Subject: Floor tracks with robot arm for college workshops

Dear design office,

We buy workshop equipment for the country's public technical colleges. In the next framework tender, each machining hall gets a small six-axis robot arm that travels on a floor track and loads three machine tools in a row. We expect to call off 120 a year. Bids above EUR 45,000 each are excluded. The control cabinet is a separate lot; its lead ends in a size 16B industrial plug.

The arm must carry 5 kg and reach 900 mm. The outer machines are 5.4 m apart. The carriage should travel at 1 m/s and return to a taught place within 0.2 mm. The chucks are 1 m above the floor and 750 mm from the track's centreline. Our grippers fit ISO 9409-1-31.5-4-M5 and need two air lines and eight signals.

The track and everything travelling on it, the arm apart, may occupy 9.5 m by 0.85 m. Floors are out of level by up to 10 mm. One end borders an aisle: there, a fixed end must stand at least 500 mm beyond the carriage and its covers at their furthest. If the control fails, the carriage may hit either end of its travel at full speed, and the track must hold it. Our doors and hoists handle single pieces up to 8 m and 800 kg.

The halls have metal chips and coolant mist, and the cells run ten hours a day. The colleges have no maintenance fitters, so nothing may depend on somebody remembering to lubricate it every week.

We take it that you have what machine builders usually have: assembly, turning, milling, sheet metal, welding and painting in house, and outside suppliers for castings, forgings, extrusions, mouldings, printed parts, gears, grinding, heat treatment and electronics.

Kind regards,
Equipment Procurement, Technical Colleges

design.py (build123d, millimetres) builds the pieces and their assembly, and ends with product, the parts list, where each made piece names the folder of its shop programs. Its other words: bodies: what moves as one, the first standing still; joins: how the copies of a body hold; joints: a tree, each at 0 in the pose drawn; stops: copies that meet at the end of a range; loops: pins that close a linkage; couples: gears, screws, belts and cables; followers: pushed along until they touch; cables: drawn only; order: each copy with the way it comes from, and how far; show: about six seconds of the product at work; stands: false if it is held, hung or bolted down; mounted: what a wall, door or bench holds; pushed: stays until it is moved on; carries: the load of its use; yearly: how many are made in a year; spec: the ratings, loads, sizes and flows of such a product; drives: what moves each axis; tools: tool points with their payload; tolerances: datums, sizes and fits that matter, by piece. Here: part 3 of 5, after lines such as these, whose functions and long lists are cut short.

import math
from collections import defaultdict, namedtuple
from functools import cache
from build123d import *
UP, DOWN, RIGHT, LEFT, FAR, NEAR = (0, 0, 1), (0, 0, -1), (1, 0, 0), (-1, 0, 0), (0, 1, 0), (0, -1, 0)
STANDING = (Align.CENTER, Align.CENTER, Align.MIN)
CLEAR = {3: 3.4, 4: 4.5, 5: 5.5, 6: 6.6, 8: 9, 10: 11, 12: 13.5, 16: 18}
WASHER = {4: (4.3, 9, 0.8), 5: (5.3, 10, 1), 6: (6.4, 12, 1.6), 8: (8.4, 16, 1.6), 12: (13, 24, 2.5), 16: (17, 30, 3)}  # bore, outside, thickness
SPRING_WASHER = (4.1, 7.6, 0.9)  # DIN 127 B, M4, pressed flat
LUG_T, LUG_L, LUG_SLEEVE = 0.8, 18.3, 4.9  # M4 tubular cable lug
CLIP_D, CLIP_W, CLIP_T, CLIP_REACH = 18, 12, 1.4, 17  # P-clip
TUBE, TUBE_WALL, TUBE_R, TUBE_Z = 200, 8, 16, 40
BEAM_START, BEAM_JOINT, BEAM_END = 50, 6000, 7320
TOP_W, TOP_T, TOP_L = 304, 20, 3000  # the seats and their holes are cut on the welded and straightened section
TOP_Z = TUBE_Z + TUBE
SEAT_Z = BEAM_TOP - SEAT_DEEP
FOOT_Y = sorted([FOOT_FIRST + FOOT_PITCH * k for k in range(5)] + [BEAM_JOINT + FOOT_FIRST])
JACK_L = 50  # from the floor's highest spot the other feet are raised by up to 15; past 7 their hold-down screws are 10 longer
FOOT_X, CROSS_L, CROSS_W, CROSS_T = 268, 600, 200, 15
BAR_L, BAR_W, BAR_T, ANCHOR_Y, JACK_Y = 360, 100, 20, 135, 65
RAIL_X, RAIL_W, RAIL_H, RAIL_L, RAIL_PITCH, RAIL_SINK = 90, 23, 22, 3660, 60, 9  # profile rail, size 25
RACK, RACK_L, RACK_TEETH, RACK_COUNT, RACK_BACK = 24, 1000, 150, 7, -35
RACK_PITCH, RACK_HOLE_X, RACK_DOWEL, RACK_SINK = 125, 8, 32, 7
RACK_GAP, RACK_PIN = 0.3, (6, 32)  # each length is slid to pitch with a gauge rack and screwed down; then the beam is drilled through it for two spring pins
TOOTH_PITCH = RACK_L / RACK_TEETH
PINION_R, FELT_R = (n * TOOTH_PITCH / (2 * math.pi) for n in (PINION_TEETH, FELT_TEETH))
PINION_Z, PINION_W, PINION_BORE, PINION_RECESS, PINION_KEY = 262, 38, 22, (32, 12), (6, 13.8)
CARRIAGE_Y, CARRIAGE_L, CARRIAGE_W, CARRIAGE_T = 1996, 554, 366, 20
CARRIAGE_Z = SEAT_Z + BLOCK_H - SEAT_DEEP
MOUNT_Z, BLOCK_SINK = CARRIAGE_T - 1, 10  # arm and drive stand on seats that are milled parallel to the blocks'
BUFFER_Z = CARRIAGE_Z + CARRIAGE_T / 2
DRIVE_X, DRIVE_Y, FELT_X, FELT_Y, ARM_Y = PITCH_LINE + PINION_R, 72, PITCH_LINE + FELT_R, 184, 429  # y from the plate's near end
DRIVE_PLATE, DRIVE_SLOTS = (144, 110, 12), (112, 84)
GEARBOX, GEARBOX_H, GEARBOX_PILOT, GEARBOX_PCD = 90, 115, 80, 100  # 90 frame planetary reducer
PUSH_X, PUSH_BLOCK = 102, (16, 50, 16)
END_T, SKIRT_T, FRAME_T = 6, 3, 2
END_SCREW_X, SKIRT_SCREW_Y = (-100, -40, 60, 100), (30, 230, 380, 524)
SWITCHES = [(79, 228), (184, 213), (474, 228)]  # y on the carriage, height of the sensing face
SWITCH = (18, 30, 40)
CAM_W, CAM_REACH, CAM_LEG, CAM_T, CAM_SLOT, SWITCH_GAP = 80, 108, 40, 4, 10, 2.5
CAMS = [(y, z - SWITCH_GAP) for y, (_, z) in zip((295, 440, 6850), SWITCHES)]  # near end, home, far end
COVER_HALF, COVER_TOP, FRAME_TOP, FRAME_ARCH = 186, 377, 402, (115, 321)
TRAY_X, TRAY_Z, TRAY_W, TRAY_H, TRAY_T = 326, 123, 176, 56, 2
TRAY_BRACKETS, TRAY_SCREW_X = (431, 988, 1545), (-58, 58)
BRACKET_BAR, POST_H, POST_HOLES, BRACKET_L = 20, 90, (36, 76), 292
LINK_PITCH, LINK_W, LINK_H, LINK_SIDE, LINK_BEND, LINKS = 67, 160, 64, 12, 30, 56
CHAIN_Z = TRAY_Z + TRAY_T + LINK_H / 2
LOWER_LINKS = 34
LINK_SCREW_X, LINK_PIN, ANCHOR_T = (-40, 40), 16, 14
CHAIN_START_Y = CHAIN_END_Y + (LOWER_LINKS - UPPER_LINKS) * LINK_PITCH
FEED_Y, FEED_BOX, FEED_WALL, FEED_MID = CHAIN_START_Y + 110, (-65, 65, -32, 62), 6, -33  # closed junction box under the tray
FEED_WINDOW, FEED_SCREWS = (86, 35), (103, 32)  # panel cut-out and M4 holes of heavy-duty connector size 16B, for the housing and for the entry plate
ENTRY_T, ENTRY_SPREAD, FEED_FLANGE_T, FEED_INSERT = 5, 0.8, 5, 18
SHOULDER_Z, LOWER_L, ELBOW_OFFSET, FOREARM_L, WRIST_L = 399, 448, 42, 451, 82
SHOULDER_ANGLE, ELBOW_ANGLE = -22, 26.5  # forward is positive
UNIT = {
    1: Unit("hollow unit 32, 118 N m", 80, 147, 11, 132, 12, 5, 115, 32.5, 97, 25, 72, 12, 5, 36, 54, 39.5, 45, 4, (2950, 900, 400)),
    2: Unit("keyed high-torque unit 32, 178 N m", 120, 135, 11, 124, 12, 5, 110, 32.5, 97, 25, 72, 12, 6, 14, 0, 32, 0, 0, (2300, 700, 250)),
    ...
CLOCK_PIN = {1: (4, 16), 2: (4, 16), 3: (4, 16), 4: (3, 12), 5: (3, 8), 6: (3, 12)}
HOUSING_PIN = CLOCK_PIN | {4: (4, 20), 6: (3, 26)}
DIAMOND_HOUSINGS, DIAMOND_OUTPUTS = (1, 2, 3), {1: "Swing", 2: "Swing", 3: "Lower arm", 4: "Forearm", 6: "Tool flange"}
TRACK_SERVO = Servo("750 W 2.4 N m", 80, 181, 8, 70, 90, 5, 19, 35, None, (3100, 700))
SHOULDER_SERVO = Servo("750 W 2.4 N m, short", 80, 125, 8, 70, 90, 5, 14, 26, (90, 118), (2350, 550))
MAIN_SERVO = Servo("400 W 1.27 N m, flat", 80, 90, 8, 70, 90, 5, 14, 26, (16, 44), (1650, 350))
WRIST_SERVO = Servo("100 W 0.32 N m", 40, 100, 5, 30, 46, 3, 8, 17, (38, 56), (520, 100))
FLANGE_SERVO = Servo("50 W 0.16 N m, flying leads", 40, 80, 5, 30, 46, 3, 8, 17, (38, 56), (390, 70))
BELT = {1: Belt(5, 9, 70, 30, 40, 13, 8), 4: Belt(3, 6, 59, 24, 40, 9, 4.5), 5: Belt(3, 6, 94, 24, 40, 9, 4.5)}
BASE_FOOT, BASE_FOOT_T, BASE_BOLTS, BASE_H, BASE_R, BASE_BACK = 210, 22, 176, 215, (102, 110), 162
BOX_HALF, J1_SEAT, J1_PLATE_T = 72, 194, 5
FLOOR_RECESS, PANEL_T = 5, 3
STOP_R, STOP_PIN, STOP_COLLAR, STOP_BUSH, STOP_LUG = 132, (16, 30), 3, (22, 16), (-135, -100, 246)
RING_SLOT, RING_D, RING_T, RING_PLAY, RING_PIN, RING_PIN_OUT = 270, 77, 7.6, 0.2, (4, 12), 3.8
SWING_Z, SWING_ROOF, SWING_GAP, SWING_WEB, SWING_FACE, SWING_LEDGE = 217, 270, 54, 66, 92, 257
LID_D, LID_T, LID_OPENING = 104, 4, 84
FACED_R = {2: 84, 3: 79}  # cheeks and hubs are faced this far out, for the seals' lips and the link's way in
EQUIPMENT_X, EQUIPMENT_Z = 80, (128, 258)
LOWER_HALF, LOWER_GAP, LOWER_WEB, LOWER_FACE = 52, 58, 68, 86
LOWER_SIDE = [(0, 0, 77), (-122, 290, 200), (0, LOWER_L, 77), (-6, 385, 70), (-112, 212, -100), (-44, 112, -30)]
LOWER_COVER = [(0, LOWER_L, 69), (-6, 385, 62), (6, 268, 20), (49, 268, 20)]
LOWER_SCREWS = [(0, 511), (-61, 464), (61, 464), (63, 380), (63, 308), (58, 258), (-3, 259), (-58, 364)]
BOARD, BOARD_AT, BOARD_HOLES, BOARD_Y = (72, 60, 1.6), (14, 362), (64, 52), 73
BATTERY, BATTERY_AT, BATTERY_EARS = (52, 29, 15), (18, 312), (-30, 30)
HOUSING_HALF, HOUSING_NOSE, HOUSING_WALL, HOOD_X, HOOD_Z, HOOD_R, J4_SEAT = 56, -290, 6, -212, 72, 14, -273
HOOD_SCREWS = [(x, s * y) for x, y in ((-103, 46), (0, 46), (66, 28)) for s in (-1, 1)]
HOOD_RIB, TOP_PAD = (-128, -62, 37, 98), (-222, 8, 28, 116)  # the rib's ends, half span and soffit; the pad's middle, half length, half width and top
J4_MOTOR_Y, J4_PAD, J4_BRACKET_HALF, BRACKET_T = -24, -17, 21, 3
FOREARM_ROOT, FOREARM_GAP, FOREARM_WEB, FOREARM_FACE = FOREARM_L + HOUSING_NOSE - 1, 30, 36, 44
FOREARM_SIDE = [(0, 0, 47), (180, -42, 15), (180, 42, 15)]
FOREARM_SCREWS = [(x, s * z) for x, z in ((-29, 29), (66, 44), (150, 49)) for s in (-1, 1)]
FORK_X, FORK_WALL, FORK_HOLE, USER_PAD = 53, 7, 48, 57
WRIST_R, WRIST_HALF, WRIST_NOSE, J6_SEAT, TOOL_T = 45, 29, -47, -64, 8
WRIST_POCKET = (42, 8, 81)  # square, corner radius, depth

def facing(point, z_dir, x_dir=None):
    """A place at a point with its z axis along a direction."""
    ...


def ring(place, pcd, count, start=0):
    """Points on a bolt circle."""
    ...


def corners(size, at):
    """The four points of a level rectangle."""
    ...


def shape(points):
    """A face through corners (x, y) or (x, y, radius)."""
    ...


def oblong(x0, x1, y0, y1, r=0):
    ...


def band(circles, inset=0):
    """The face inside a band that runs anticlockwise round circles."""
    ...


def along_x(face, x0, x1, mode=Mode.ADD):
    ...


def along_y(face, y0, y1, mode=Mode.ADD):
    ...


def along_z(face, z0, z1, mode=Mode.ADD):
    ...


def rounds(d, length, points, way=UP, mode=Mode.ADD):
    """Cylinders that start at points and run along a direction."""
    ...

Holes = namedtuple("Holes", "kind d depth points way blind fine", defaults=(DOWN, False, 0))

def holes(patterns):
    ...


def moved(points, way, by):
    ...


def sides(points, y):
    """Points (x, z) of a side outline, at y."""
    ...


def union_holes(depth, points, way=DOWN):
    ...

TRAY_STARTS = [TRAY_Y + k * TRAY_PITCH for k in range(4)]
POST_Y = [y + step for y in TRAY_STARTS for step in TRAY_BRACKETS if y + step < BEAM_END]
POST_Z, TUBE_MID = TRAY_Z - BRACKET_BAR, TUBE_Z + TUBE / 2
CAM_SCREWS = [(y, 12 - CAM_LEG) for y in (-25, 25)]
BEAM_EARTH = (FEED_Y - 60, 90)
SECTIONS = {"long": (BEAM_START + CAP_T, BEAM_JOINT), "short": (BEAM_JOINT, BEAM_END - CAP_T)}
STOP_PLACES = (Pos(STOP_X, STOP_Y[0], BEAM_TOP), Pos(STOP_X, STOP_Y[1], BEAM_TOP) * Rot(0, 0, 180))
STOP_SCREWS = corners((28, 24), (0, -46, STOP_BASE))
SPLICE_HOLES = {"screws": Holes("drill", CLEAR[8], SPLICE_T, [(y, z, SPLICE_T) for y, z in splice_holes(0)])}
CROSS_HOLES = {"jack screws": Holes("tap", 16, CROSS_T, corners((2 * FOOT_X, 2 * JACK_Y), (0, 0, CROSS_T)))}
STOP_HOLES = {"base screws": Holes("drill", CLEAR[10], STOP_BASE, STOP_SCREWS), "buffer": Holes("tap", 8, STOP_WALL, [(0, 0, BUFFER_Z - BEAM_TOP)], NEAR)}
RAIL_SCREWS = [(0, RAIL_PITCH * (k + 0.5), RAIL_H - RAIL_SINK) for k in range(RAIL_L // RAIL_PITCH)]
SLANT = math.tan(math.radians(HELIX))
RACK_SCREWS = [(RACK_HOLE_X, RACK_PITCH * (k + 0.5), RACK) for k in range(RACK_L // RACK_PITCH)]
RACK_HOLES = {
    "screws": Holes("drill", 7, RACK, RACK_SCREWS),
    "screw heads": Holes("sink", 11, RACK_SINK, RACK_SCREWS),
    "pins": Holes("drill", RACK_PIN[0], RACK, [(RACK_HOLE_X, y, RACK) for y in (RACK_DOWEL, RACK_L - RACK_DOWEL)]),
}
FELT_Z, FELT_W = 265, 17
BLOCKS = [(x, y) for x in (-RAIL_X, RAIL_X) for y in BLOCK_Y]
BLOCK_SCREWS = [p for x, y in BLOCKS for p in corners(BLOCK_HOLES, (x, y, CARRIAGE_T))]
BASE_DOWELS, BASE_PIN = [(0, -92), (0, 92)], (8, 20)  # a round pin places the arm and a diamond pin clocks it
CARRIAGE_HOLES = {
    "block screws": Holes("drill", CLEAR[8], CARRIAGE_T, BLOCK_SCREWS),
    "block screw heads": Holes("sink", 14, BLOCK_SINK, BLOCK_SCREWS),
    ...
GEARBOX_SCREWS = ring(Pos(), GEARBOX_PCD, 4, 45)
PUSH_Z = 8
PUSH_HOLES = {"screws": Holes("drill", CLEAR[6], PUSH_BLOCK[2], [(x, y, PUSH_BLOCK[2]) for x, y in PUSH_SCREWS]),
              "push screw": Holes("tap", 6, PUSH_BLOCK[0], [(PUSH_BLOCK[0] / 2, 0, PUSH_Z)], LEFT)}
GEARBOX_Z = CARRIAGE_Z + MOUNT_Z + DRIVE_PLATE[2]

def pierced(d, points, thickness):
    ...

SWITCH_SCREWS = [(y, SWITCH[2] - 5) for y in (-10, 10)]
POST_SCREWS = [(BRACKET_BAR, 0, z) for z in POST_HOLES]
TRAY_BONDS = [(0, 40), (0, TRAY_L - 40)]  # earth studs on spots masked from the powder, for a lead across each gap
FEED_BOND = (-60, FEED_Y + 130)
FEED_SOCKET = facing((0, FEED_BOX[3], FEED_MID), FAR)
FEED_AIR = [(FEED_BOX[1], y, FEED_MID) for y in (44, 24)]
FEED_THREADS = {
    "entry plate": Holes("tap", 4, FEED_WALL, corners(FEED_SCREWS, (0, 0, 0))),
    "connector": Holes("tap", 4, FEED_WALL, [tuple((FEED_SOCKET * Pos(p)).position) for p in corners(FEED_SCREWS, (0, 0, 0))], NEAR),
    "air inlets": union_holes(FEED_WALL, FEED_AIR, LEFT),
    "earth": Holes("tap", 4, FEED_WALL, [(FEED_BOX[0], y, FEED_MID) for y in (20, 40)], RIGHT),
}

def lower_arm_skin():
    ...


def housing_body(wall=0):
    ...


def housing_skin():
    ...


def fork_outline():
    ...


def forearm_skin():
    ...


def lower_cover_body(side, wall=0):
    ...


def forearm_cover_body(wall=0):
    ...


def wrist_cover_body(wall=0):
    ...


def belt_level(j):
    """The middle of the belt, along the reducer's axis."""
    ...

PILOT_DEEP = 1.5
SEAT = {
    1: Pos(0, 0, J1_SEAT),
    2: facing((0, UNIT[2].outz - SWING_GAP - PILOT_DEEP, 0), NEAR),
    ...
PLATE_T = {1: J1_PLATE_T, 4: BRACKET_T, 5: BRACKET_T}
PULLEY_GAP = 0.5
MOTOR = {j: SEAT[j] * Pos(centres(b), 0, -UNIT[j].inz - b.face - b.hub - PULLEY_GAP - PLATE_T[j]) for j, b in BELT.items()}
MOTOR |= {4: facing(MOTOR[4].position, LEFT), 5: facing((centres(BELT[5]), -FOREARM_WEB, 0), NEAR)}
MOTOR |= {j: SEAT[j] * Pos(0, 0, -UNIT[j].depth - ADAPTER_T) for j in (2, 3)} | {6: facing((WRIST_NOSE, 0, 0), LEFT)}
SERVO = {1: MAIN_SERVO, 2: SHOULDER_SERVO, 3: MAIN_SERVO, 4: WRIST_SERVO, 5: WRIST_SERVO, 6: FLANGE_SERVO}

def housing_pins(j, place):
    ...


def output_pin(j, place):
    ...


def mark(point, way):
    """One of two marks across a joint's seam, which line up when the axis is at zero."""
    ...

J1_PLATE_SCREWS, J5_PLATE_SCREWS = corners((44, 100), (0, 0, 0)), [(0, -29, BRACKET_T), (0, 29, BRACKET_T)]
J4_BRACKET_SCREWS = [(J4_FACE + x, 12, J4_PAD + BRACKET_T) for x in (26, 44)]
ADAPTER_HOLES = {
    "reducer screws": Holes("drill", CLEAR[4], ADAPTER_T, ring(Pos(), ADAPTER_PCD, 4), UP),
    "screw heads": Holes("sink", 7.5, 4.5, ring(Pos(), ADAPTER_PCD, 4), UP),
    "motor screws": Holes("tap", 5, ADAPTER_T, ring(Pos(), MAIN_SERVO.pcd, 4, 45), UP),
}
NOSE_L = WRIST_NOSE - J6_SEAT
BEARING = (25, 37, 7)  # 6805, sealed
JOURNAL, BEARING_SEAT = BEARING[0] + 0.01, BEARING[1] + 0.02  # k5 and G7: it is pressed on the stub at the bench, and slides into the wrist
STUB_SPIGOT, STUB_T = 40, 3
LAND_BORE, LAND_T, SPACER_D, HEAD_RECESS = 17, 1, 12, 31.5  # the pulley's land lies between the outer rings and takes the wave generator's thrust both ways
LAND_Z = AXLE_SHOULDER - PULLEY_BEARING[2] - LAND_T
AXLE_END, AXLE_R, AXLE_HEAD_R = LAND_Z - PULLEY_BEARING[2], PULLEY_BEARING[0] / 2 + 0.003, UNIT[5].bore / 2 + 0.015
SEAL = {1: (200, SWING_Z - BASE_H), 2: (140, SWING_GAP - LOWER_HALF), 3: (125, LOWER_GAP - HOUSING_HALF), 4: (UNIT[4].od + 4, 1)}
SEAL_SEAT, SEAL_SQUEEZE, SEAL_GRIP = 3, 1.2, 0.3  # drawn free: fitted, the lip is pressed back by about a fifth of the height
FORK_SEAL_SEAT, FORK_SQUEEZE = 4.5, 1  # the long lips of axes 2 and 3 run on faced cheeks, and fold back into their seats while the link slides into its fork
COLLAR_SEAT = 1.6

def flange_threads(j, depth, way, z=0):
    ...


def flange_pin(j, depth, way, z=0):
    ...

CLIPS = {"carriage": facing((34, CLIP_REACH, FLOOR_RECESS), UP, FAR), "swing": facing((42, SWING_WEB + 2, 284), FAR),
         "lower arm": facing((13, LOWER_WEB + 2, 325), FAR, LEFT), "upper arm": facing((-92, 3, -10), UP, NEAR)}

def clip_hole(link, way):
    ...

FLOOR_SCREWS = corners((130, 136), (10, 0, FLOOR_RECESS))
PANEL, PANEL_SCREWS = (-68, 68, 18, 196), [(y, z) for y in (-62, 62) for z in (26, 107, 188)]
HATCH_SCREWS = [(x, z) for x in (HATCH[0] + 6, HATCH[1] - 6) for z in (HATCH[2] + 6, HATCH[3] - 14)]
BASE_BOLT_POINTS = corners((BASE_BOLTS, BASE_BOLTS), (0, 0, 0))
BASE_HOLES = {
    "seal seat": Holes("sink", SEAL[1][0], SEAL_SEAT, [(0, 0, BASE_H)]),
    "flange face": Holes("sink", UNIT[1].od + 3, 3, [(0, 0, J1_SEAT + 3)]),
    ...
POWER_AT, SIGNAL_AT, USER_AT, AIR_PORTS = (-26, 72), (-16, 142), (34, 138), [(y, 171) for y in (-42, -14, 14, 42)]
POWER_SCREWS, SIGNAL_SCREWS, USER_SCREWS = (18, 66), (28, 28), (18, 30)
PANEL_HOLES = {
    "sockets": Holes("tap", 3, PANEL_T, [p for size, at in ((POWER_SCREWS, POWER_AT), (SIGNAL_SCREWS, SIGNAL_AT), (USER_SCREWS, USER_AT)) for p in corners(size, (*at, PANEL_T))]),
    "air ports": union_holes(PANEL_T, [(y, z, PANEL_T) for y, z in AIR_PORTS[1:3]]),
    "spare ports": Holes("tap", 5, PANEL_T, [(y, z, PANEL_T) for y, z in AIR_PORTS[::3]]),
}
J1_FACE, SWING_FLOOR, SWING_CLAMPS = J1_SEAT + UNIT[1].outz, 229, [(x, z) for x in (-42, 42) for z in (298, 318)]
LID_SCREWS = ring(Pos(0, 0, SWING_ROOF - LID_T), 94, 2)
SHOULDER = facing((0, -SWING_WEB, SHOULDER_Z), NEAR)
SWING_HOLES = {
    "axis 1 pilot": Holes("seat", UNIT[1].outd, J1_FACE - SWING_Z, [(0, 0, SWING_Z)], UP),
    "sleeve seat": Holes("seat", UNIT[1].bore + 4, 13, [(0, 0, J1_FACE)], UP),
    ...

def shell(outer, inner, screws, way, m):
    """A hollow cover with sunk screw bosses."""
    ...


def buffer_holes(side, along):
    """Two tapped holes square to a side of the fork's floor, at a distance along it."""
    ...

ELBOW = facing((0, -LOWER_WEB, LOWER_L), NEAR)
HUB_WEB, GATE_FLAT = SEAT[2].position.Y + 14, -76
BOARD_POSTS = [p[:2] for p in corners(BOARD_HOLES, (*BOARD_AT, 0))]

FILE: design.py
LOWER_HOLES = {
    "near seal seat": Holes("sink", SEAL[2][0], FORK_SEAL_SEAT, [(0, -LOWER_HALF, 0)], FAR),
    "flange recess": Holes("sink", UNIT[2].od + 1, LOWER_HALF + SEAT[2].position.Y, [(0, -LOWER_HALF, 0)], FAR),
    "far seal seat": Holes("sink", SEAL[2][0], FORK_SEAL_SEAT, [(0, LOWER_HALF, 0)], NEAR),
    "reducer seat": Holes("seat", UNIT[2].body, 14, [tuple(SEAT[2].position)], FAR),
    "reducer screws": flange_threads(2, 14, FAR),
    "axis 3 screw face": Holes("sink", 76, 3, [(0, -LOWER_WEB - 3, LOWER_L)], FAR),
    "axis 3 screws": Holes("drill", CLEAR[6], LOWER_WEB - LOWER_GAP, ring(ELBOW, UNIT[3].opcd, UNIT[3].on), FAR),
    "axis 3 pilot": Holes("sink", UNIT[3].outd, PILOT_DEEP, [(0, -LOWER_GAP, LOWER_L)], NEAR),
    "board faces": Holes("sink", 12, 2, sides(BOARD_POSTS, -BOARD_Y - 2), FAR),
    "board": Holes("tap", 3, 8, sides(BOARD_POSTS, -BOARD_Y), FAR, True),
    "near cover": Holes("tap", 4, 10, sides(LOWER_SCREWS, -LOWER_FACE), FAR, True),
    "far cover": Holes("tap", 4, 10, sides(LOWER_SCREWS, LOWER_FACE), NEAR, True),
    "equipment screws": Holes("tap", 5, 9, [(EQUIPMENT_X, y, z) for y in (-25, 25) for z in EQUIPMENT_Z], LEFT, True),
    "reducer dowel": flange_pin(2, 14, FAR),
    "axis 3 dowel": Holes("ream", CLOCK_PIN[3][0], LOWER_WEB - LOWER_GAP, output_pin(3, ELBOW), FAR),
    "front buffers": buffer_holes(0, 86),
    "rear buffers": buffer_holes(1, 24),
    "battery": Holes("tap", 3, 7, [(BATTERY_AT[0] + x, -LOWER_WEB - 2, BATTERY_AT[1]) for x in BATTERY_EARS], FAR, True),
    "loom clip": clip_hole("lower arm", NEAR),
    "axis 2 mark": mark((0, -LOWER_HALF, FACED_R[2] + 4), FAR),
    "axis 3 mark": mark((LOWER_SIDE[2][2] - 2, -LOWER_GAP - 6, LOWER_L), LEFT),
}


@cache
def lower_arm_room():
    with BuildPart() as room:
        revolve(shape([(0, -55), (65, -55), (65, -33), (52, -33), (52, HUB_WEB), (68, HUB_WEB, 2), (68, 44, 4), (62, 44), (62, 55), (0, 55)]), Axis.Y)  # hub
        along_z(oblong(-4, 68, -44, 44, 8), 82, 278)  # waist
        along_z(oblong(0, 60, -8, 42, 8), 20, 100)
        along_x(shape([(-38, 202), (38, 202), (72, 239, 6), (72, 276, 3), (-72, 276, 3), (-72, 239, 6)]), 2, 62)  # flare
        for side in (-1, 1):
            along_y(band(LOWER_COVER, 11), side * (LOWER_WEB + 2), side * (LOWER_FACE + 3))
        along_y(oblong(6, 52, 261, 288, 8), -80, 80)  # cable way between the cheeks
        rounds(112, 20, [(0, LOWER_GAP - 2, LOWER_L)], FAR)  # the motor and the harness pass here
        rounds(9, 6, sides(BOARD_POSTS, -BOARD_Y - 1.5), FAR, Mode.SUBTRACT)
        rounds(13, 16, LOWER_HOLES["equipment screws"].points, LEFT, Mode.SUBTRACT)
    return room.part


def make_lower_arm():
    with BuildPart() as arm:
        add(lower_arm_skin())
        add(lower_arm_room(), mode=Mode.SUBTRACT)
        split(bisect_by=Plane.XY.offset(GATE_FLAT))  # the gate is milled off under the hub
        holes(LOWER_HOLES)
    return arm.part


def make_board_cover():
    return shell(lower_cover_body(-1), lower_cover_body(-1, 3), sides(LOWER_SCREWS, -LOWER_FACE), NEAR, 4)


def make_cable_cover():
    return shell(lower_cover_body(1), lower_cover_body(1, 3), sides(LOWER_SCREWS, LOWER_FACE), FAR, 4)


def make_encoder_board():
    with BuildPart() as board:
        Box(*BOARD, align=STANDING)
        rounds(3.2, BOARD[2], corners(BOARD_HOLES, (0, 0, 0)), UP, Mode.SUBTRACT)
    return board.part


def make_battery():
    with BuildPart() as pack:
        Box(*BATTERY, align=STANDING)
        fillet(pack.edges().filter_by(Axis.X).group_by(Axis.Z)[-1], 6)
        along_z(oblong(BATTERY_EARS[0] - 4, BATTERY_EARS[1] + 4, -5, 5, 3), 0, 2)
        pierced(CLEAR[3], [(x, 0) for x in BATTERY_EARS], 2)
    return pack.part


# ---------------------------------------------------------------- upper arm housing
BULKHEAD, ELBOW_WEB = J4_SEAT + 10, SEAT[3].position.Y + 12
J4_PAD_OUTLINE = (-204, -164, -40, 28, 11)
HOUSING_HOLES = {
    "near seal seat": Holes("sink", SEAL[3][0], FORK_SEAL_SEAT, [(0, -HOUSING_HALF, 0)], FAR),
    "far seal seat": Holes("sink", SEAL[3][0], FORK_SEAL_SEAT, [(0, HOUSING_HALF, 0)], NEAR),
    "nose seal seat": Holes("sink", SEAL[4][0], SEAL_SEAT, [(HOUSING_NOSE, 0, ELBOW_OFFSET)], RIGHT),
    "axis 3 flange recess": Holes("sink", UNIT[3].od + 1, HOUSING_HALF + SEAT[3].position.Y, [(0, -HOUSING_HALF, 0)], FAR),
    "axis 3 seat": Holes("seat", UNIT[3].body, 12, [tuple(SEAT[3].position)], FAR),
    "axis 3 screws": flange_threads(3, 12, FAR),
    "axis 4 flange recess": Holes("sink", UNIT[4].od + 1, J4_SEAT - HOUSING_NOSE, [(HOUSING_NOSE, 0, ELBOW_OFFSET)], RIGHT),
    "axis 4 seat": Holes("seat", UNIT[4].body, 10, [tuple(SEAT[4].position)], RIGHT),
    "axis 4 screws": flange_threads(4, 10, RIGHT),
    "motor bracket": Holes("tap", 4, 8, moved(J4_BRACKET_SCREWS, DOWN, BRACKET_T), DOWN, True),
    "hood": Holes("tap", 4, 7.5, [(x, y, HOOD_Z) for x, y in HOOD_SCREWS], DOWN, True),
    "axis 3 dowel": flange_pin(3, 12, FAR),
    "axis 4 dowel": flange_pin(4, 10, RIGHT),
    "loom clip": clip_hole("upper arm", DOWN),
    "equipment screws": Holes("tap", 4, 6.5, [(TOP_PAD[0], y, TOP_PAD[3]) for y in (-18, 18)], DOWN, True),
    "axis 3 mark": mark((86, -30, 0), LEFT),
    "axis 4 mark": mark((HOUSING_NOSE + 7, 0, 99), DOWN),
}


@cache
def housing_room():
    with BuildPart() as room:
        add(housing_body(HOUSING_WALL))
        split(bisect_by=Plane.YZ.offset(BULKHEAD))
        rounds(128, 40, [(0, ELBOW_WEB, 0)], NEAR, Mode.SUBTRACT)  # boss of reducer 3
        along_z(oblong(*J4_PAD_OUTLINE), -60, J4_PAD, Mode.SUBTRACT)  # pad of motor 4
        rounds(15, 30, [(x, y, HOOD_Z - 18) for x, y in HOOD_SCREWS], UP, Mode.SUBTRACT)
        rounds(16, 40, HOUSING_HOLES["loom clip"].points, DOWN, Mode.SUBTRACT)  # post of the loom clip
        rounds(UNIT[3].body - 5, 40, [(0, -HOUSING_HALF - 3, 0)], FAR)
        rounds(UNIT[3].od - 4, 18, [(0, -HOUSING_HALF - 3, 0)], FAR)
        rounds(SEAL[3][0] - 9, 30, [(0, HOUSING_HALF + 3, 0)], NEAR)
        rounds(UNIT[4].body - 5, 40, [(HOUSING_NOSE - 6, 0, ELBOW_OFFSET)], RIGHT)
        rounds(UNIT[4].od - 3, 21, [(HOUSING_NOSE - 6, 0, ELBOW_OFFSET)], RIGHT)
    return room.part


def make_arm_housing():
    with BuildPart() as housing:
        add(housing_skin())
        add(housing_room(), mode=Mode.SUBTRACT)
        along_y(oblong(HOOD_X, 120, HOOD_Z, 150, HOOD_R), -60, 60, Mode.SUBTRACT)
        holes(HOUSING_HOLES)
    return housing.part


def make_hood():
    with BuildPart() as outer:
        add(housing_body())
        along_y(oblong(HOOD_X + 0.5, 120, HOOD_Z, 150, HOOD_R), -60, 60, Mode.INTERSECT)
    with BuildPart() as inner:
        add(housing_body(3))
        split(bisect_by=Plane.YZ.offset(HOOD_X + 3.5))
        x0, x1, span, soffit = HOOD_RIB  # an arch that takes the blow of the elbow's buffers, and of the fork's floor behind them, to the casting's rim
        along_x(oblong(-60, 60, HOOD_Z - 1, 150) - oblong(-span, span, 0, soffit, 16), x0, x1, Mode.SUBTRACT)
    return shell(outer.part, inner.part, [(x, y, HOOD_Z) for x, y in HOOD_SCREWS], UP, 4)


# ---------------------------------------------------------------- forearm and wrist
J4_OUTPUT = Pos(FOREARM_L, 0, -ELBOW_OFFSET) * SEAT[4] * Pos(0, 0, UNIT[4].outz)
ROOT_FACE = J4_OUTPUT.position.X
ROOT_T, USER_X, FOREARM_AIR = 7, 132, [(105, y, USER_PAD) for y in (-8, 8)]
STUB_SEAT = facing((0, FOREARM_WEB, 0), FAR)
FOREARM_POCKET = [(0, 0, 36), (126, -31, 11), (126, 31, 11)]
FOREARM_HOLES = {
    "axis 4 pilot": Holes("seat", UNIT[4].outd, FOREARM_ROOT - ROOT_FACE, [(FOREARM_ROOT, 0, 0)], LEFT),
    "sleeve seat": Holes("seat", UNIT[4].bore + 4, ROOT_T + 3, [(ROOT_FACE, 0, 0)], LEFT),
    "collar seat": Holes("sink", UNIT[4].bore + 9, COLLAR_SEAT, [(ROOT_FACE, 0, 0)], LEFT),
    "axis 4 screws": Holes("drill", CLEAR[3], ROOT_T + 3, ring(J4_OUTPUT, UNIT[4].opcd, UNIT[4].on), LEFT),
    "axis 4 screw face": Holes("sink", FORK_HOLE, ROOT_FACE - ROOT_T - FORK_X, [(FORK_X, 0, 0)], RIGHT),
    "axis 5 seat": Holes("seat", UNIT[5].body, FOREARM_WEB - FOREARM_GAP, [(0, -FOREARM_WEB, 0)], FAR),
    "axis 5 screws": flange_threads(5, FOREARM_WEB - FOREARM_GAP, FAR, UNIT[5].ft),
    "motor plate": Holes("tap", 4, 9, [tuple((MOTOR[5] * Pos(x, y)).position) for x, y, _ in J5_PLATE_SCREWS], FAR, True),
    "stub seat": Holes("seat", STUB_SPIGOT, FOREARM_WEB - FOREARM_GAP, [(0, FOREARM_WEB, 0)], NEAR),
    "stub screws": Holes("tap", 3, FOREARM_WEB - FOREARM_GAP, ring(STUB_SEAT, 48, 4, 45), NEAR),
    "near cover": Holes("tap", 3, 7, sides(FOREARM_SCREWS, -FOREARM_FACE), FAR, True),
    "far cover": Holes("tap", 3, 7, sides(FOREARM_SCREWS, FOREARM_FACE), NEAR, True),
    "user socket": Holes("drill", 19, 18, [(USER_X, 0, USER_PAD)]),
    "socket screws": Holes("tap", 3, 7, corners(USER_SCREWS, (USER_X, 0, USER_PAD)), DOWN, True),
    "air ports": union_holes(16, FOREARM_AIR),
    "axis 4 dowel": Holes("ream", CLOCK_PIN[4][0], ROOT_T + 3, output_pin(4, J4_OUTPUT), LEFT),
    "stop dowel": Holes("ream", RING_PIN[0] - 0.02, RING_PIN[1] - RING_PIN_OUT, housing_pins(4, J4_OUTPUT * Pos(0, 0, ROOT_FACE - FOREARM_ROOT)), LEFT, True),
    "axis 5 dowel": flange_pin(5, FOREARM_WEB - FOREARM_GAP, FAR, UNIT[5].ft),
    "axis 4 mark": mark((FOREARM_ROOT - 4, 0, 56), DOWN),
    "axis 5 mark": mark((0, -FOREARM_GAP - 5, FOREARM_SIDE[0][2] - 0.5), DOWN),
}


@cache
def forearm_room():
    x, wall = MOTOR[5].position.X, Pos(FORK_WALL, 0) * fork_outline()
    with BuildPart() as room:
        along_y(oblong(FORK_X, ROOT_FACE - ROOT_T - 1.5, -42, 42, 8) - wall, -20, FOREARM_GAP)
        along_y(oblong(x - 23, x + 23, -22, 22, 6), -FOREARM_FACE - 3, 0)  # the motor goes in here
        along_y(oblong(x - 25, 136, -36, 36, 10) - wall, 0, FOREARM_FACE + 3)
        for side in (-1, 1):
            along_y(band(FOREARM_POCKET, 2), side * (FOREARM_WEB + 2), side * (FOREARM_FACE + 3))
        rounds(FORK_HOLE - 4, 34, [(FORK_X - 3, 0, 0)], RIGHT)  # way for the driver to the screws of axis 4
        rounds(FORK_HOLE + 2, 76, [(ROOT_FACE - ROOT_T - 1.5, 0, 0)], LEFT)
    return room.part


def make_forearm():
    with BuildPart() as forearm:
        add(forearm_skin())
        add(forearm_room(), mode=Mode.SUBTRACT)
        for side in (-1, 1):
            along_y(band(FOREARM_POCKET), side * FOREARM_WEB, side * FOREARM_FACE, Mode.SUBTRACT)
        holes(FOREARM_HOLES)
    return forearm.part


def make_fork_plug():
    """Shuts the driver's way, flush with the fork's wall; it is bedded in silicone sealant and pushed out from behind."""
    with BuildPart() as plug:
        along_y(Pos(FORK_WALL, 0) * fork_outline() - fork_outline(), -FOREARM_GAP, FOREARM_GAP)
        rounds(FORK_HOLE - 0.4, 40, [(FORK_X - 1, 0, 0)], RIGHT, Mode.INTERSECT)
    return plug.part


@cache
def make_forearm_cover():
    return shell(forearm_cover_body(), forearm_cover_body(2.5), sides(FOREARM_SCREWS, FOREARM_FACE), FAR, 3)


def make_wrist_cover():
    return shell(wrist_cover_body(), wrist_cover_body(2.5), sides(FOREARM_SCREWS, FOREARM_FACE), FAR, 3)

J5_OUTPUT = SEAT[5] * Pos(0, 0, UNIT[5].outz)
J5_FACE = J5_OUTPUT.position.Y
WRIST_SIDE = [(0, 0, WRIST_R), (WRIST_NOSE + 2, 29, 2), (WRIST_NOSE + 2, -29, 2)]
WRIST_HOLES = {
    "axis 5 pilot": Holes("seat", UNIT[5].outd, WRIST_HALF + J5_FACE, [(0, -WRIST_HALF, 0)], FAR),
    "axis 5 screws": Holes("drill", CLEAR[3], 8, ring(J5_OUTPUT, UNIT[5].opcd, UNIT[5].on), FAR),
    "bearing seat": Holes("seat", BEARING_SEAT, BEARING[2], [(0, WRIST_HALF, 0)], NEAR),
    "cable and screw bore": Holes("sink", 34, WRIST_HALF - J5_FACE - 3.5, [(0, WRIST_HALF, 0)], NEAR),
    "nose screws": Holes("tap", 3, 10, ring(MOTOR[6], UNIT[6].pcd, UNIT[6].n), RIGHT, True),
    "nose dowels": flange_pin(6, 6, RIGHT, -NOSE_L),
    "axis 5 dowel": Holes("ream", CLOCK_PIN[5][0], 8, output_pin(5, J5_OUTPUT), FAR),
    "lead way": Holes("drill", 8, 38, [(WRIST_NOSE, FLANGE_SERVO.side / 2, -9)], RIGHT, True),  # the leads of motor 6 lie here while it slides in
    "axis 5 mark": mark((0, 5 - WRIST_HALF, WRIST_R), DOWN),
}


def make_wrist_housing():
    side, corner, depth = WRIST_POCKET
    with BuildPart() as wrist:
        along_y(band(WRIST_SIDE), -WRIST_HALF, WRIST_HALF)
        along_x(oblong(-side / 2, side / 2, -side / 2, side / 2, corner), WRIST_NOSE, WRIST_NOSE + depth, Mode.SUBTRACT)
        holes(WRIST_HOLES)
    return wrist.part


# ================================================================ where each copy sits, and the order of assembly
PLACES, BODIES, ORDER, JOINS = defaultdict(list), defaultdict(list), [], []
HOME, EARTHS = Pos(), {}


def fit(piece, body, *places):
    """Gives a piece its copies on a body, and returns their names."""
    names = [f"{piece}-{len(PLACES[piece]) + k + 1}" for k in range(len(places))]
    PLACES[piece] += places
    BODIES[body] += names
    return names


def spot(link, point):
    return [round(v, 3) for v in (link * Pos(point)).position]


def heading(link, way):
    return [round(v, 6) for v in ((link * Pos(way)).position - link.position).normalized()]


def put(names, way=UP, travel=100, link=HOME, steps=ORDER):
    steps.append({"put": names, "from": heading(link, way), "travel": travel})
    return names


def aside(name, first):
    """Starts a sub-assembly on the bench."""
    ORDER.append({"group": name, "steps": [{"put": first}]})
    return ORDER[-1]["steps"]


def screws(piece, body, link, points, way=UP, steps=ORDER, sunk=2, washers=False):
    """Screws that bear at points and look along a way. All on the carriage, drives and arm get medium thread locker, but for earth screws, which have spring washers."""
    d, length = map(int, piece.rpartition("M")[2].split("x"))
    if washers:
        put(fit(f"Washer M{d}", body, *[link * facing(p, way) for p in points]), way, 10, link, steps)
        points = moved(points, way, WASHER[d][2])
    return put(fit(piece, body, *[link * facing(p, way) for p in points]), way, length + sunk, link, steps)


def earth(name, body, place, steps=ORDER, sheet=0):
    """An earth lug on a bare spot, under a spring washer and a screw of its own, or a nut on a screw through a sheet"""
    EARTHS[name], top = place, LUG_T + SPRING_WASHER[2]
    if sheet:
        screws("Button screw M4x10", body, place, [(0, 0, -sheet)], DOWN, steps)
    put(fit("Earth lug", body, place), UP, 10, place, steps)
    put(fit("Spring washer", body, place * Pos(0, 0, LUG_T)), UP, 10, place, steps)
    if sheet:
        put(fit("Nut M4", body, place * Pos(0, 0, top)), UP, 10, place, steps)
    else:
        screws("Cap screw M4x8", body, place, [(0, 0, top)], UP, steps)


def join(kind, names, *others):
    JOINS.extend([name, other, kind] for name in names for other in others)


def upright(y, way):
    """The place of a cover plate that starts at y and grows along a way."""
    return facing((0, y, 0), way, RIGHT if way == NEAR else LEFT)


# ---------------------------------------------------------------- beam
CROSS_Z = TUBE_Z - CROSS_T
put(fit("Floor bar", "track", *[Pos(x, y, 0) for y in FOOT_Y for x in (-FOOT_X, FOOT_X)]))
for section, (y0, y1) in SECTIONS.items():
    tube = fit(f"Beam {section}", "track", Pos(0, 0, TUBE_MID))
    bench = aside(f"{section} section", tube)
    feet = [Pos(0, y, CROSS_Z) for y in FOOT_Y if y0 < y < y1]
    join("weld", put(fit("Beam cap", "track", facing((0, y0, TUBE_MID), NEAR) if section == "long" else facing((0, y1, TUBE_MID), FAR)), NEAR if section == "long" else FAR, steps=bench), *tube)
    for y in range(0, BEAM_JOINT, TOP_L) if section == "long" else [BEAM_JOINT]:  # stitch fillet welds, MAG
        join("weld", put(fit("Top plate" if section == "long" else "Top plate short", "track", Pos(0, y, TOP_Z)), steps=bench), *tube)
    join("weld", put(fit("Cross plate", "track", *feet), DOWN, steps=bench), *tube)
    if section == "long":
        join("weld", put(fit("Parking plate", "track", Pos(0, 0, TOP_Z)), NEAR, steps=bench), "Top plate-1")
    jacks = [spot(foot, p) for foot in feet for p in CROSS_HOLES["jack screws"].points]
    put(fit("Nut M16", "track", *[Pos(p) for p in jacks]), travel=20, steps=bench)
    screws(f"Hex bolt M16x{JACK_L}", "track", HOME, [(x, y, BAR_T + JACK_L) for x, y, _ in jacks], steps=bench)
    put([f"@{section} section"], travel=300)
screws("Cap screw M16x40", "track", HOME, [(x, y, TUBE_Z) for y in FOOT_Y for x in (-FOOT_X, FOOT_X)], washers=True)
earth("beam", "track", facing((TUBE / 2, *BEAM_EARTH), RIGHT))
for way in (RIGHT, LEFT):
    place = facing((way[0] * TUBE / 2, BEAM_JOINT, TUBE_MID), way)
    put(fit("Splice plate", "track", place), way)
    screws("Cap screw M8x20", "track", place, SPLICE_HOLES["screws"].points)

CARRIAGE = Pos(0, CARRIAGE_Y, CARRIAGE_Z)
for y in (0, RAIL_L):
    put(fit("Rail", "track", *[Pos(x, y, SEAT_Z) for x in (-RAIL_X, RAIL_X)]))
screws("Cap screw M6x22", "track", HOME, [spot(rail, p) for rail in PLACES["Rail"] for p in RAIL_SCREWS])
put(fit("Runner block", "carriage", *[Pos(x, CARRIAGE_Y + y, SEAT_Z) for x, y in BLOCKS]), NEAR, CARRIAGE_Y + CARRIAGE_L)
for k in range(RACK_COUNT):
    place = Pos(RACK_BACK, k * RACK_L, SEAT_Z)
    rack = put(fit("Rack", "track", place))
    screws("Cap screw M6x25", "track", place, moved(RACK_SCREWS, DOWN, RACK_SINK))
    join("press", put(fit("Rack pin", "track", *[place * Pos(p) for p in moved(RACK_HOLES["pins"].points, DOWN, RACK_PIN[1] + 2)]), travel=40), *rack)

# ---------------------------------------------------------------- carriage and its drive
def meshed(x, y, z, radius):
    """The place of a wheel whose tooth stands in a gap of the rack."""
    gap = (z - SEAT_Z - RACK / 2) * SLANT
    return Pos(x, y, z) * Rot(0, 0, 180 + math.degrees((y - gap) % TOOTH_PITCH / radius))


FELT = meshed(FELT_X, CARRIAGE_Y + FELT_Y, FELT_Z, FELT_R)
bench = aside("carriage plate", fit("Carriage plate", "carriage", CARRIAGE))
put(fit("Felt axle", "carriage", FELT) + fit("Felt pinion", "felt pinion", FELT), DOWN, 40, steps=bench)
for piece, tip in zip(("Dowel 8x20", "Diamond pin 8x20"), moved(CARRIAGE_HOLES["arm dowels"].points, UP, BASE_PIN[1] / 2)):
    join("press", put(fit(piece, "carriage", CARRIAGE * facing(tip, DOWN, FAR)), steps=bench), "Carriage plate-1")
ORDER.append({"put": ["@carriage plate"], "from": heading(HOME, (0, SLANT, 1)), "travel": 100})
screws("Cap screw M8x20", "carriage", CARRIAGE, moved(BLOCK_SCREWS, DOWN, BLOCK_SINK))

DRIVE = Pos(DRIVE_X, CARRIAGE_Y + DRIVE_Y, CARRIAGE_Z + MOUNT_Z)
GEAR = DRIVE * Pos(0, 0, DRIVE_PLATE[2])
PINION = meshed(DRIVE_X, CARRIAGE_Y + DRIVE_Y, PINION_Z, PINION_R)
TRACK_MOTOR = GEAR * Pos(0, 0, GEARBOX_H) * Rot(180, 0, 0)
bench = aside("track drive", fit("Gearbox housing", "carriage", GEAR) + fit("Gearbox output", "pinion", PINION * Pos(0, 0, GEARBOX_Z - PINION_Z)) + fit("Gearbox input", "track rotor", GEAR))
put(fit("Drive plate", "carriage", DRIVE), DOWN, steps=bench)
screws("Cap screw M6x16", "carriage", DRIVE, moved(GEARBOX_SCREWS, UP, 6.5), DOWN, bench)
put(fit("Pinion", "pinion", PINION), DOWN, steps=bench)
put(fit("Pinion washer", "pinion", PINION * Pos(0, 0, PINION_RECESS[1] - 3)), DOWN, steps=bench)
screws("Cap screw M8x20", "pinion", PINION, [(0, 0, PINION_RECESS[1] - 3)], DOWN, bench)
put(fit("Track servo", "carriage", TRACK_MOTOR) + fit("Track rotor", "track rotor", TRACK_MOTOR), steps=bench)
screws("Cap screw M5x16", "carriage", TRACK_MOTOR, ring(Pos(0, 0, -TRACK_SERVO.ft), TRACK_SERVO.pcd, 4, 45), DOWN, bench)
ORDER.append({"put": ["@track drive"], "path": [[5, 0, 0], [0, 0, 100]]})
screws("Cap screw M8x25", "carriage", DRIVE, corners(DRIVE_SLOTS, (0, 0, DRIVE_PLATE[2])), washers=True)
earth("carriage", "carriage", CARRIAGE * Pos(CARRIAGE_HOLES["earth"].points[0]))
PUSH = Pos(PUSH_X, CARRIAGE_Y + DRIVE_Y, CARRIAGE_Z + MOUNT_Z)
put(fit("Push block", "carriage", PUSH))
screws("Cap screw M6x25", "carriage", PUSH, PUSH_HOLES["screws"].points)
put(fit("Nut M6", "carriage", PUSH * facing((PUSH_BLOCK[0] / 2, 0, PUSH_Z), RIGHT)), RIGHT)
screws("Cap screw M6x30", "carriage", DRIVE, [(DRIVE_PLATE[0] / 2 + 30, 0, PUSH_Z)], RIGHT)

for y, way, along in ((CARRIAGE_Y, RIGHT, FAR), (CARRIAGE_Y + CARRIAGE_L, LEFT, NEAR)):
    place = facing((way[0] * CARRIAGE_W / 2, y, 0), way, along)
    put(fit("Skirt", "carriage", place), way)
    screws("Button screw M5x12", "carriage", place, [(u, BUFFER_Z, SKIRT_T) for u in SKIRT_SCREW_Y])
put(fit("Proximity switch", "carriage", *[Pos(COVER_HALF, CARRIAGE_Y + y, z) for y, z in SWITCHES]), RIGHT)
screws("Button screw M3x22", "carriage", HOME, [spot(place, (SWITCH[0], y, z)) for place in PLACES["Proximity switch"] for y, z in SWITCH_SCREWS], RIGHT)

# ---------------------------------------------------------------- stops, cams and tray
put(fit("End stop", "track", *STOP_PLACES))
for place in STOP_PLACES:
    screws("Cap screw M10x40", "track", place, STOP_SCREWS)
    put(fit("Buffer", "track", place * facing(STOP_HOLES["buffer"].points[0], FAR)), FAR, 22, place)
put(fit("Switch cam", "track", *[Pos(TUBE / 2, y, z) for y, z in CAMS]), RIGHT)
screws("Cap screw M5x12", "track", HOME, [spot(place, (CAM_T, y, z)) for place in PLACES["Switch cam"] for y, z in CAM_SCREWS], RIGHT, washers=True)
for k, y in enumerate(POST_Y, 1):
    post = fit("Tray post", "track", Pos(TUBE / 2, y, POST_Z))
    bench = aside(f"tray bracket {k}", post)
    join("weld", put(fit("Tray arm", "track", Pos(TUBE / 2 + BRACKET_BAR, y, POST_Z)), RIGHT, steps=bench), *post)
    put([f"@tray bracket {k}"], RIGHT)
screws("Cap screw M6x20", "track", HOME, [spot(place, p) for place in PLACES["Tray post"] for p in moved(POST_SCREWS, LEFT, 7)], RIGHT)
FEED = Pos(TRAY_X, FEED_Y, TRAY_Z)
LINK_TURNS = [min(max(k - LOWER_LINKS + 0.5, 0) * LINK_BEND, 180) for k in range(LINKS)]
LINK_PLACES = [Pos(TRAY_X, CHAIN_START_Y + LINK_PITCH / 2, CHAIN_Z)]
for before, turn in zip(LINK_TURNS, LINK_TURNS[1:]):
    LINK_PLACES.append(LINK_PLACES[-1] * Pos(0, -LINK_PITCH, 0) * Rot(before - turn, 0, 0))
LINK_BODIES = ["track", *[f"chain link {k}" for k in range(1, LINKS - 1)], "carriage"]
bench = aside("feed box", fit("Feed box", "track", FEED))
put(fit("Feed connector", "track", FEED * FEED_SOCKET), FAR, steps=bench)
screws("Cap screw M4x12", "track", FEED * FEED_SOCKET, corners(FEED_SCREWS, (0, 0, FEED_FLANGE_T)), UP, bench)
put(fit("Air fitting", "track", *[FEED * facing(p, RIGHT) for p in FEED_AIR]), RIGHT, steps=bench)
for name, p, way in zip(("box to beam", "box to tray"), FEED_THREADS["earth"].points, (NEAR, FAR)):
    earth(name, "track", FEED * facing(p, LEFT, way), bench)
bench = aside("feed tray", fit("Tray feed", "track", Pos(TRAY_X, TRAY_STARTS[1], TRAY_Z)))
earth("feed tray", "track", facing((TRAY_X + FEED_BOND[0], FEED_BOND[1], TRAY_Z), DOWN, NEAR), bench, TRAY_T)
put(["@feed box"], DOWN, steps=bench)
put(fit("Entry plate", "track", FEED * Pos(0, 0, TRAY_T)), steps=bench)
screws("Cap screw M4x16", "track", FEED, corners(FEED_SCREWS, (0, 0, TRAY_T + ENTRY_T)), UP, bench, washers=True)
put(fit("Chain end", "track", LINK_PLACES[0]), steps=bench)
screws("Button screw M6x12", "track", HOME, [(TRAY_X + x, CHAIN_START_Y, TRAY_Z) for x in LINK_SCREW_X], DOWN, bench)
put(["@feed tray"])
put(fit("Tray", "track", *[Pos(TRAY_X, y, TRAY_Z) for y in TRAY_STARTS[::2]]) + fit("Tray short", "track", Pos(TRAY_X, TRAY_STARTS[3], TRAY_Z)))
screws("Button screw M5x10", "track", HOME, [(TRAY_X + x, y, TRAY_Z + TRAY_T) for y in POST_Y for x in TRAY_SCREW_X])
for k in range(len(TRAY_STARTS) - 1):
    for start, (x, y), way in zip(TRAY_STARTS[k:], TRAY_BONDS[::-1], (FAR, NEAR)):
        earth((k, way), "track", facing((TRAY_X + x, start + y, TRAY_Z), DOWN, way), sheet=TRAY_T)

# ---------------------------------------------------------------- arm, from the base out
ARM = Pos(0, CARRIAGE_Y + ARM_Y, CARRIAGE_Z + MOUNT_Z)
LOWER = ARM * Pos(0, 0, SHOULDER_Z) * Rot(0, -SHOULDER_ANGLE, 0)
UPPER = LOWER * Pos(0, 0, LOWER_L) * Rot(0, -ELBOW_ANGLE, 0)
WRIST = UPPER * Pos(-FOREARM_L, 0, ELBOW_OFFSET)
LINK = {"track": HOME, "carriage": ARM, "swing": ARM, "lower arm": LOWER, "upper arm": UPPER, "forearm": WRIST, "wrist": WRIST, "flange": WRIST}
# For each axis: the link that holds reducer and motor, and the link on the reducer's output.
HOLDS = {1: ("carriage", "swing"), 2: ("lower arm", "swing"), 3: ("upper arm", "lower arm"), 4: ("upper arm", "forearm"), 5: ("forearm", "wrist"), 6: ("wrist", "flange")}
SERVO_NAME = {MAIN_SERVO: "Main", SHOULDER_SERVO: "Shoulder", WRIST_SERVO: "Wrist", FLANGE_SERVO: "Flange"}
BELT_NAME = {1: "Base", 4: "Wrist", 5: "Wrist"}


def reducer(j):
    holder, driven = HOLDS[j]
    place = LINK[holder] * SEAT[j]
    turn = {2: SHOULDER_ANGLE, 3: ELBOW_ANGLE}.get(j, 0)
    return (fit(f"Reducer {j} housing", holder, place) + fit(f"Reducer {j} output", driven, place * Rot(0, 0, -turn))
            + fit(f"Reducer {j} input", f"input {j}" if j in BELT else f"rotor {j}", place))


def pulley_on(j, piece, steps):
    u, place = UNIT[j], LINK[HOLDS[j][0]] * SEAT[j] * Pos(0, 0, -UNIT[j].inz - BELT[j].face)
    put(fit(piece, f"input {j}", place), DOWN, 30, place, steps)
    screws(f"Cap screw M{u.im}x{16 if j == 1 else 10}", f"input {j}", place, ring(Pos(0, 0, u.im), u.ipcd, 4, 45), DOWN, steps)


def reducer_with_pulley(j):
    pulley_on(j, f"{BELT_NAME[j]} reducer pulley", aside(f"reducer {j}", reducer(j)))


def pulley_bearing_on(z, steps):
    race = WRIST * SEAT[5] * Pos(0, 0, z)
    outer, inner = put(fit("Pulley bearing outer ring", "input 5", race) + fit("Pulley bearing inner ring", "wrist", race), NEAR, 30, steps=steps)
    join("press", [outer], "Wrist axle pulley-1")
    join("press", [inner], "Pulley axle-1")


def servo_on(j, mount, mount_place):
    """A servo with its plate or adapter, and its pulley if it has one."""
    s, holder = SERVO[j], HOLDS[j][0]
    place = LINK[holder] * MOTOR[j]
    steps = aside(f"motor {j}", fit(mount, holder, mount_place))
    sockets = place * Rot(0, 0, {1: 180, 2: 90, 3: 90, 4: 0, 5: 0, 6: 0}[j])
    put(fit(f"{SERVO_NAME[s]} servo", holder, sockets) + fit(f"{SERVO_NAME[s]} rotor", f"rotor {j}", place), DOWN, 40, place, steps)
    screws("Cap screw M5x14" if j == 1 else "Cap screw M3x10" if j == 6 else "Cap screw M3x8", holder, place, ring(Pos(0, 0, -s.ft), s.pcd, 4, 45), DOWN, steps)
    if j in BELT:
        hub = place * Pos(0, 0, PLATE_T[j] + PULLEY_GAP)
        put(fit(f"{BELT_NAME[j]} motor pulley", f"rotor {j}", hub), UP, 30, place, steps)
        screws("Set screw M3x6", f"rotor {j}", hub, [(0.01 - s.shaft / 2 - 6, 0, BELT[j].hub / 2)], LEFT, steps)


def belt_on(j, steps=ORDER):
    steps.append({"put": fit(f"Belt {j}", HOLDS[j][0], LINK[HOLDS[j][0]] * SEAT[j] * Pos(0, 0, belt_level(j))), "in_place": "wound"})


def seal_in(j, casting, point, way, steps=ORDER):
    holder = HOLDS[j][0]
    join("press", put(fit(f"Joint seal {j}", holder, LINK[holder] * facing(point, way)), way, 40, LINK[holder], steps), f"{casting}-1")


def dowels(size, body, place, points, way, into, steps=ORDER, proud=0):
    """Dowels that are driven in flush with points, or hardened ones that stand proud as stops."""
    d, length = size
    piece = f"{'Stop dowel' if proud else 'Dowel'} {d}x{length}"
    join("press", put(fit(piece, body, *[place * facing(p, way) for p in moved(points, way, proud - length)]), way, length + 2, place, steps), into)


def diamond_pin(size, body, place, points, way, into, steps=ORDER):
    """A pin beside a pilot, driven in flush and nose first, its relief toward the pilot's axis."""
    (d, length), (tip,) = size, moved(points, way, -size[1])
    join("press", put(fit(f"Diamond pin {d}x{length}", body, place * facing(tip, way, (*tip[:2], 0))), way, length + 2, place, steps), into)


def output_dowel(j, face):
    body = HOLDS[j][1]
    if j in DIAMOND_OUTPUTS:
        diamond_pin(CLOCK_PIN[j], body, face, output_pin(j, HOME), UP, f"{DIAMOND_OUTPUTS[j]}-1")
    else:
        dowels(CLOCK_PIN[j], body, face, output_pin(j, HOME), UP, f"Reducer {j} output-1")


def clip_on(link):
    place = LINK[link] * CLIPS[link]
    put(fit("Loom clip", link, place), UP, 150, place)
    screws("Button screw M5x8", link, place, [(0, 0, 2 * CLIP_T)])


def flange_screws(j, length, steps=ORDER):
    u, holder = UNIT[j], HOLDS[j][0]
    face, way = (HOME, DOWN) if j == 5 else (Pos(0, 0, u.ft), UP)
    pin = (HOUSING_PIN[j], holder, LINK[holder] * SEAT[j], housing_pins(j, face), way, f"Reducer {j} housing-1", steps)
    if j in DIAMOND_HOUSINGS:
        diamond_pin(*pin)
    else:
        dowels(*pin, u.m + RING_PIN_OUT if j == 4 else 0)
    screws(f"Cap screw M{u.m}x{length}", holder, LINK[holder] * SEAT[j], ring(face, u.pcd, u.n), way, steps)


reducer_with_pulley(1)
servo_on(1, "Motor plate 1", ARM * MOTOR[1])
bench = aside("floor cover", fit("Floor cover", "carriage", ARM * Pos(0, 0, FLOOR_RECESS - 2)))
place = ARM * CLIPS["carriage"]
screws("Button screw M5x12", "carriage", place, [(0, 0, -2)], DOWN, bench)
put(fit("Loom clip", "carriage", place), steps=bench)
put(fit("Nut M5", "carriage", place * Pos(0, 0, 2 * CLIP_T)), steps=bench)
bench = aside("base", fit("Base", "carriage", ARM))
earth("base", "carriage", ARM * facing(BASE_HOLES["earth"].points[0], NEAR, DOWN), bench)
put(["@reducer 1"], steps=bench)
flange_screws(1, 20, bench)
put(["@motor 1"], DOWN, 170, steps=bench)
belt_on(1, bench)
screws("Cap screw M5x16", "carriage", ARM * MOTOR[1], J1_PLATE_SCREWS, DOWN, bench, washers=True)
put(["@floor cover"], DOWN, steps=bench)
screws("Button screw M4x10", "carriage", ARM, moved(FLOOR_SCREWS, DOWN, 2), DOWN, bench)
BACK = ARM * facing((BASE_BACK, 0, 0), RIGHT)
put(fit("Connector panel", "carriage", BACK), RIGHT, steps=bench)
screws("Button screw M4x10", "carriage", BACK, [(y, z, PANEL_T) for y, z in PANEL_SCREWS], UP, bench)
put([n for piece, at in (("Power socket", POWER_AT), ("Signal socket", SIGNAL_AT), ("User socket", USER_AT)) for n in fit(piece, "carriage", BACK * Pos(*at, PANEL_T))], RIGHT, steps=bench)
screws("Button screw M3x6", "carriage", BACK, moved(PANEL_HOLES["sockets"].points, UP, 3), UP, bench)
for piece, ports in (("Air fitting", AIR_PORTS[1:3]), ("Blanked fitting", AIR_PORTS[::3])):  # two air lines to the forearm, two spare ports
    put(fit(piece, "carriage", *[BACK * Pos(y, z, PANEL_T) for y, z in ports]), RIGHT, steps=bench)
put(fit("Belt hatch", "carriage", ARM * upright(-BOX_HALF, NEAR)), NEAR, steps=bench)
screws("Button screw M3x8", "carriage", ARM, sides(HATCH_SCREWS, -BOX_HALF - 3), NEAR, bench)
place = ARM * Pos(BASE_HOLES["stop pin"].points[0])
join("press", put(fit("Stop pin", "carriage", place), steps=bench), "Base-1")
join("press", put(fit("Stop bush", "carriage", place * Pos(0, 0, STOP_COLLAR)), steps=bench), "Stop pin-1")
put(["@base"])
screws("Cap screw M12x40", "carriage", ARM, moved(BASE_BOLT_POINTS, UP, BASE_FOOT_T - 2), washers=True)

seal_in(1, "Base", (0, 0, BASE_H), UP)
bench = aside("swing", fit("Swing", "swing", ARM))
join("press", put(fit("Cable sleeve 1", "swing", ARM * Pos(0, 0, J1_FACE)), DOWN, steps=bench), "Swing-1")
for way in (NEAR, FAR):
    join("press", put(fit("Hole plug", "swing", *[ARM * facing(p, way) for p in sides(SWING_CLAMPS, way[1] * (SWING_WEB + 2))]), way, steps=bench), "Swing-1")
earth("swing", "swing", ARM * facing(SWING_HOLES["earth"].points[0], FAR, DOWN), bench)
put(["@swing"])
output_dowel(1, ARM * Pos(0, 0, SWING_FLOOR))
screws("Cap screw M5x20", "swing", ARM, ring(Pos(0, 0, SWING_FLOOR), UNIT[1].opcd, UNIT[1].on))
put(fit("Swing lid", "swing", ARM * Pos(0, 0, SWING_ROOF - LID_T)))
screws("Button screw M3x8", "swing", ARM, moved(LID_SCREWS, UP, 2))
put(fit("Shoulder buffer", "swing", *[ARM * Pos(p) for p in SWING_HOLES["buffers"].points]), travel=250)

for j, casting, half, web, length in ((2, "Lower arm", LOWER_HALF, ARM * SHOULDER, 20), (3, "Arm housing", HOUSING_HALF, LOWER * ELBOW, 16)):
    holder, fork = HOLDS[j]
    u, s, motor = UNIT[j], SERVO[j], LINK[holder] * MOTOR[j]
    bench = aside(holder, fit(casting, holder, LINK[holder]))
    put(reducer(j), NEAR, steps=bench)
    flange_screws(j, length, bench)
    put(fit("Motor adapter", holder, motor), FAR, steps=bench)
    screws("Cap screw M4x16", holder, motor, moved(ADAPTER_HOLES["screw heads"].points, UP, 4.5), DOWN, bench)
    for way in (NEAR, FAR):
        seal_in(j, casting, (0, way[1] * half, 0), way, bench)
    for h in (LOWER_HOLES["front buffers"], LOWER_HOLES["rear buffers"]) if j == 2 else ():
        way = tuple(-Vector(h.way))
        put(fit("Elbow buffer", holder, *[LOWER * facing(p, way) for p in h.points]), way, 250, LOWER, bench)
    ORDER.append({"put": [f"@{holder}"], "path": [[0, PILOT_DEEP + 0.2, 0], [200 * v for v in heading(LOWER, UP)]]})
    output_dowel(j, web)
    screws("Cap screw M6x20", fork, web, ring(HOME, u.opcd, u.on))
    put(fit(f"{SERVO_NAME[s]} servo", holder, motor * Rot(0, 0, 90)) + fit(f"{SERVO_NAME[s]} rotor", f"rotor {j}", motor), FAR, 130)
    screws("Cap screw M5x16", holder, motor, ring(Pos(0, 0, -s.ft), s.pcd, 4, 45), DOWN)
BOARD_PLACE = LOWER * facing((BOARD_AT[0], -BOARD_Y, BOARD_AT[1]), NEAR)
put(fit("Encoder board", "lower arm", BOARD_PLACE), NEAR)
screws("Button screw M3x8", "lower arm", BOARD_PLACE, corners(BOARD_HOLES, (0, 0, BOARD[2])))
place = LOWER * facing((BATTERY_AT[0], -LOWER_WEB - 2, BATTERY_AT[1]), NEAR)
put(fit("Battery", "lower arm", place), NEAR)
screws("Button screw M3x8", "lower arm", place, [(x, 0, 2) for x in BATTERY_EARS])

servo_on(4, "Motor bracket 4", UPPER)
ORDER.append({"put": ["@motor 4"], "path": [[length * v for v in heading(UPPER, way)] for way, length in ((UP, 12), (FAR, 14), (RIGHT, 32), (UP, 150))]})
screws("Cap screw M4x10", "upper arm", UPPER, J4_BRACKET_SCREWS, washers=True)
reducer_with_pulley(4)
put(["@reducer 4"], LEFT, link=UPPER)
flange_screws(4, 14)
belt_on(4)
STOP_RING = UPPER * SEAT[4] * Pos(0, 0, UNIT[4].ft + UNIT[4].m + RING_PLAY) * Rot(0, 0, 180 / UNIT[4].n)
put(fit("Stop ring", "stop ring", STOP_RING), link=STOP_RING)  # greased
seal_in(4, "Arm housing", (HOUSING_NOSE, 0, ELBOW_OFFSET), LEFT)
bench = aside("forearm", fit("Forearm", "forearm", WRIST))
join("press", put(fit("Cable sleeve 4", "forearm", WRIST * J4_OUTPUT), RIGHT, 40, WRIST, bench), "Forearm-1")
dowels(RING_PIN, "forearm", WRIST, FOREARM_HOLES["stop dowel"].points, RIGHT, "Forearm-1", bench, RING_PIN_OUT)
put(["@forearm"], LEFT, link=WRIST)
output_dowel(4, WRIST * J4_OUTPUT * Pos(0, 0, ROOT_T))
screws("Cap screw M3x12", "forearm", WRIST * J4_OUTPUT, ring(Pos(0, 0, ROOT_T), UNIT[4].opcd, UNIT[4].on))
join("glue", put(fit("Fork plug", "forearm", WRIST), LEFT, 130, WRIST), "Forearm-1")

put(fit("Wrist housing", "wrist", WRIST), LEFT, link=WRIST)
bench, place = aside("reducer 5", reducer(5)), WRIST * SEAT[5]
join("press", put(fit("Pulley axle", "wrist", place), FAR, 40, steps=bench), "Reducer 5 output-1")
pulley_bearing_on(LAND_Z + LAND_T, bench)
put(fit("Spacer ring", "wrist", place * Pos(0, 0, LAND_Z)), NEAR, 30, steps=bench)
pulley_on(5, "Wrist axle pulley", bench)
pulley_bearing_on(AXLE_END, bench)
put(["@reducer 5"], NEAR)
flange_screws(5, 10)
output_dowel(5, WRIST * J5_OUTPUT * Pos(0, 0, 3.5))
screws("Cap screw M3x8", "wrist", WRIST * J5_OUTPUT, ring(Pos(0, 0, 3.5), UNIT[5].opcd, UNIT[5].on))
servo_on(6, "Nose ring", WRIST * MOTOR[6])
put(["@motor 6"], LEFT, link=WRIST)  # its leads go ahead, out through the side; bearing and stub are then threaded over them
RACE = WRIST * facing((0, WRIST_HALF - BEARING[2], 0), FAR)
bench = aside("wrist stub", fit("Wrist stub", "forearm", WRIST * STUB_SEAT))
put(fit("Bearing outer ring", "wrist", RACE) + fit("Bearing inner ring", "forearm", RACE), NEAR, steps=bench)
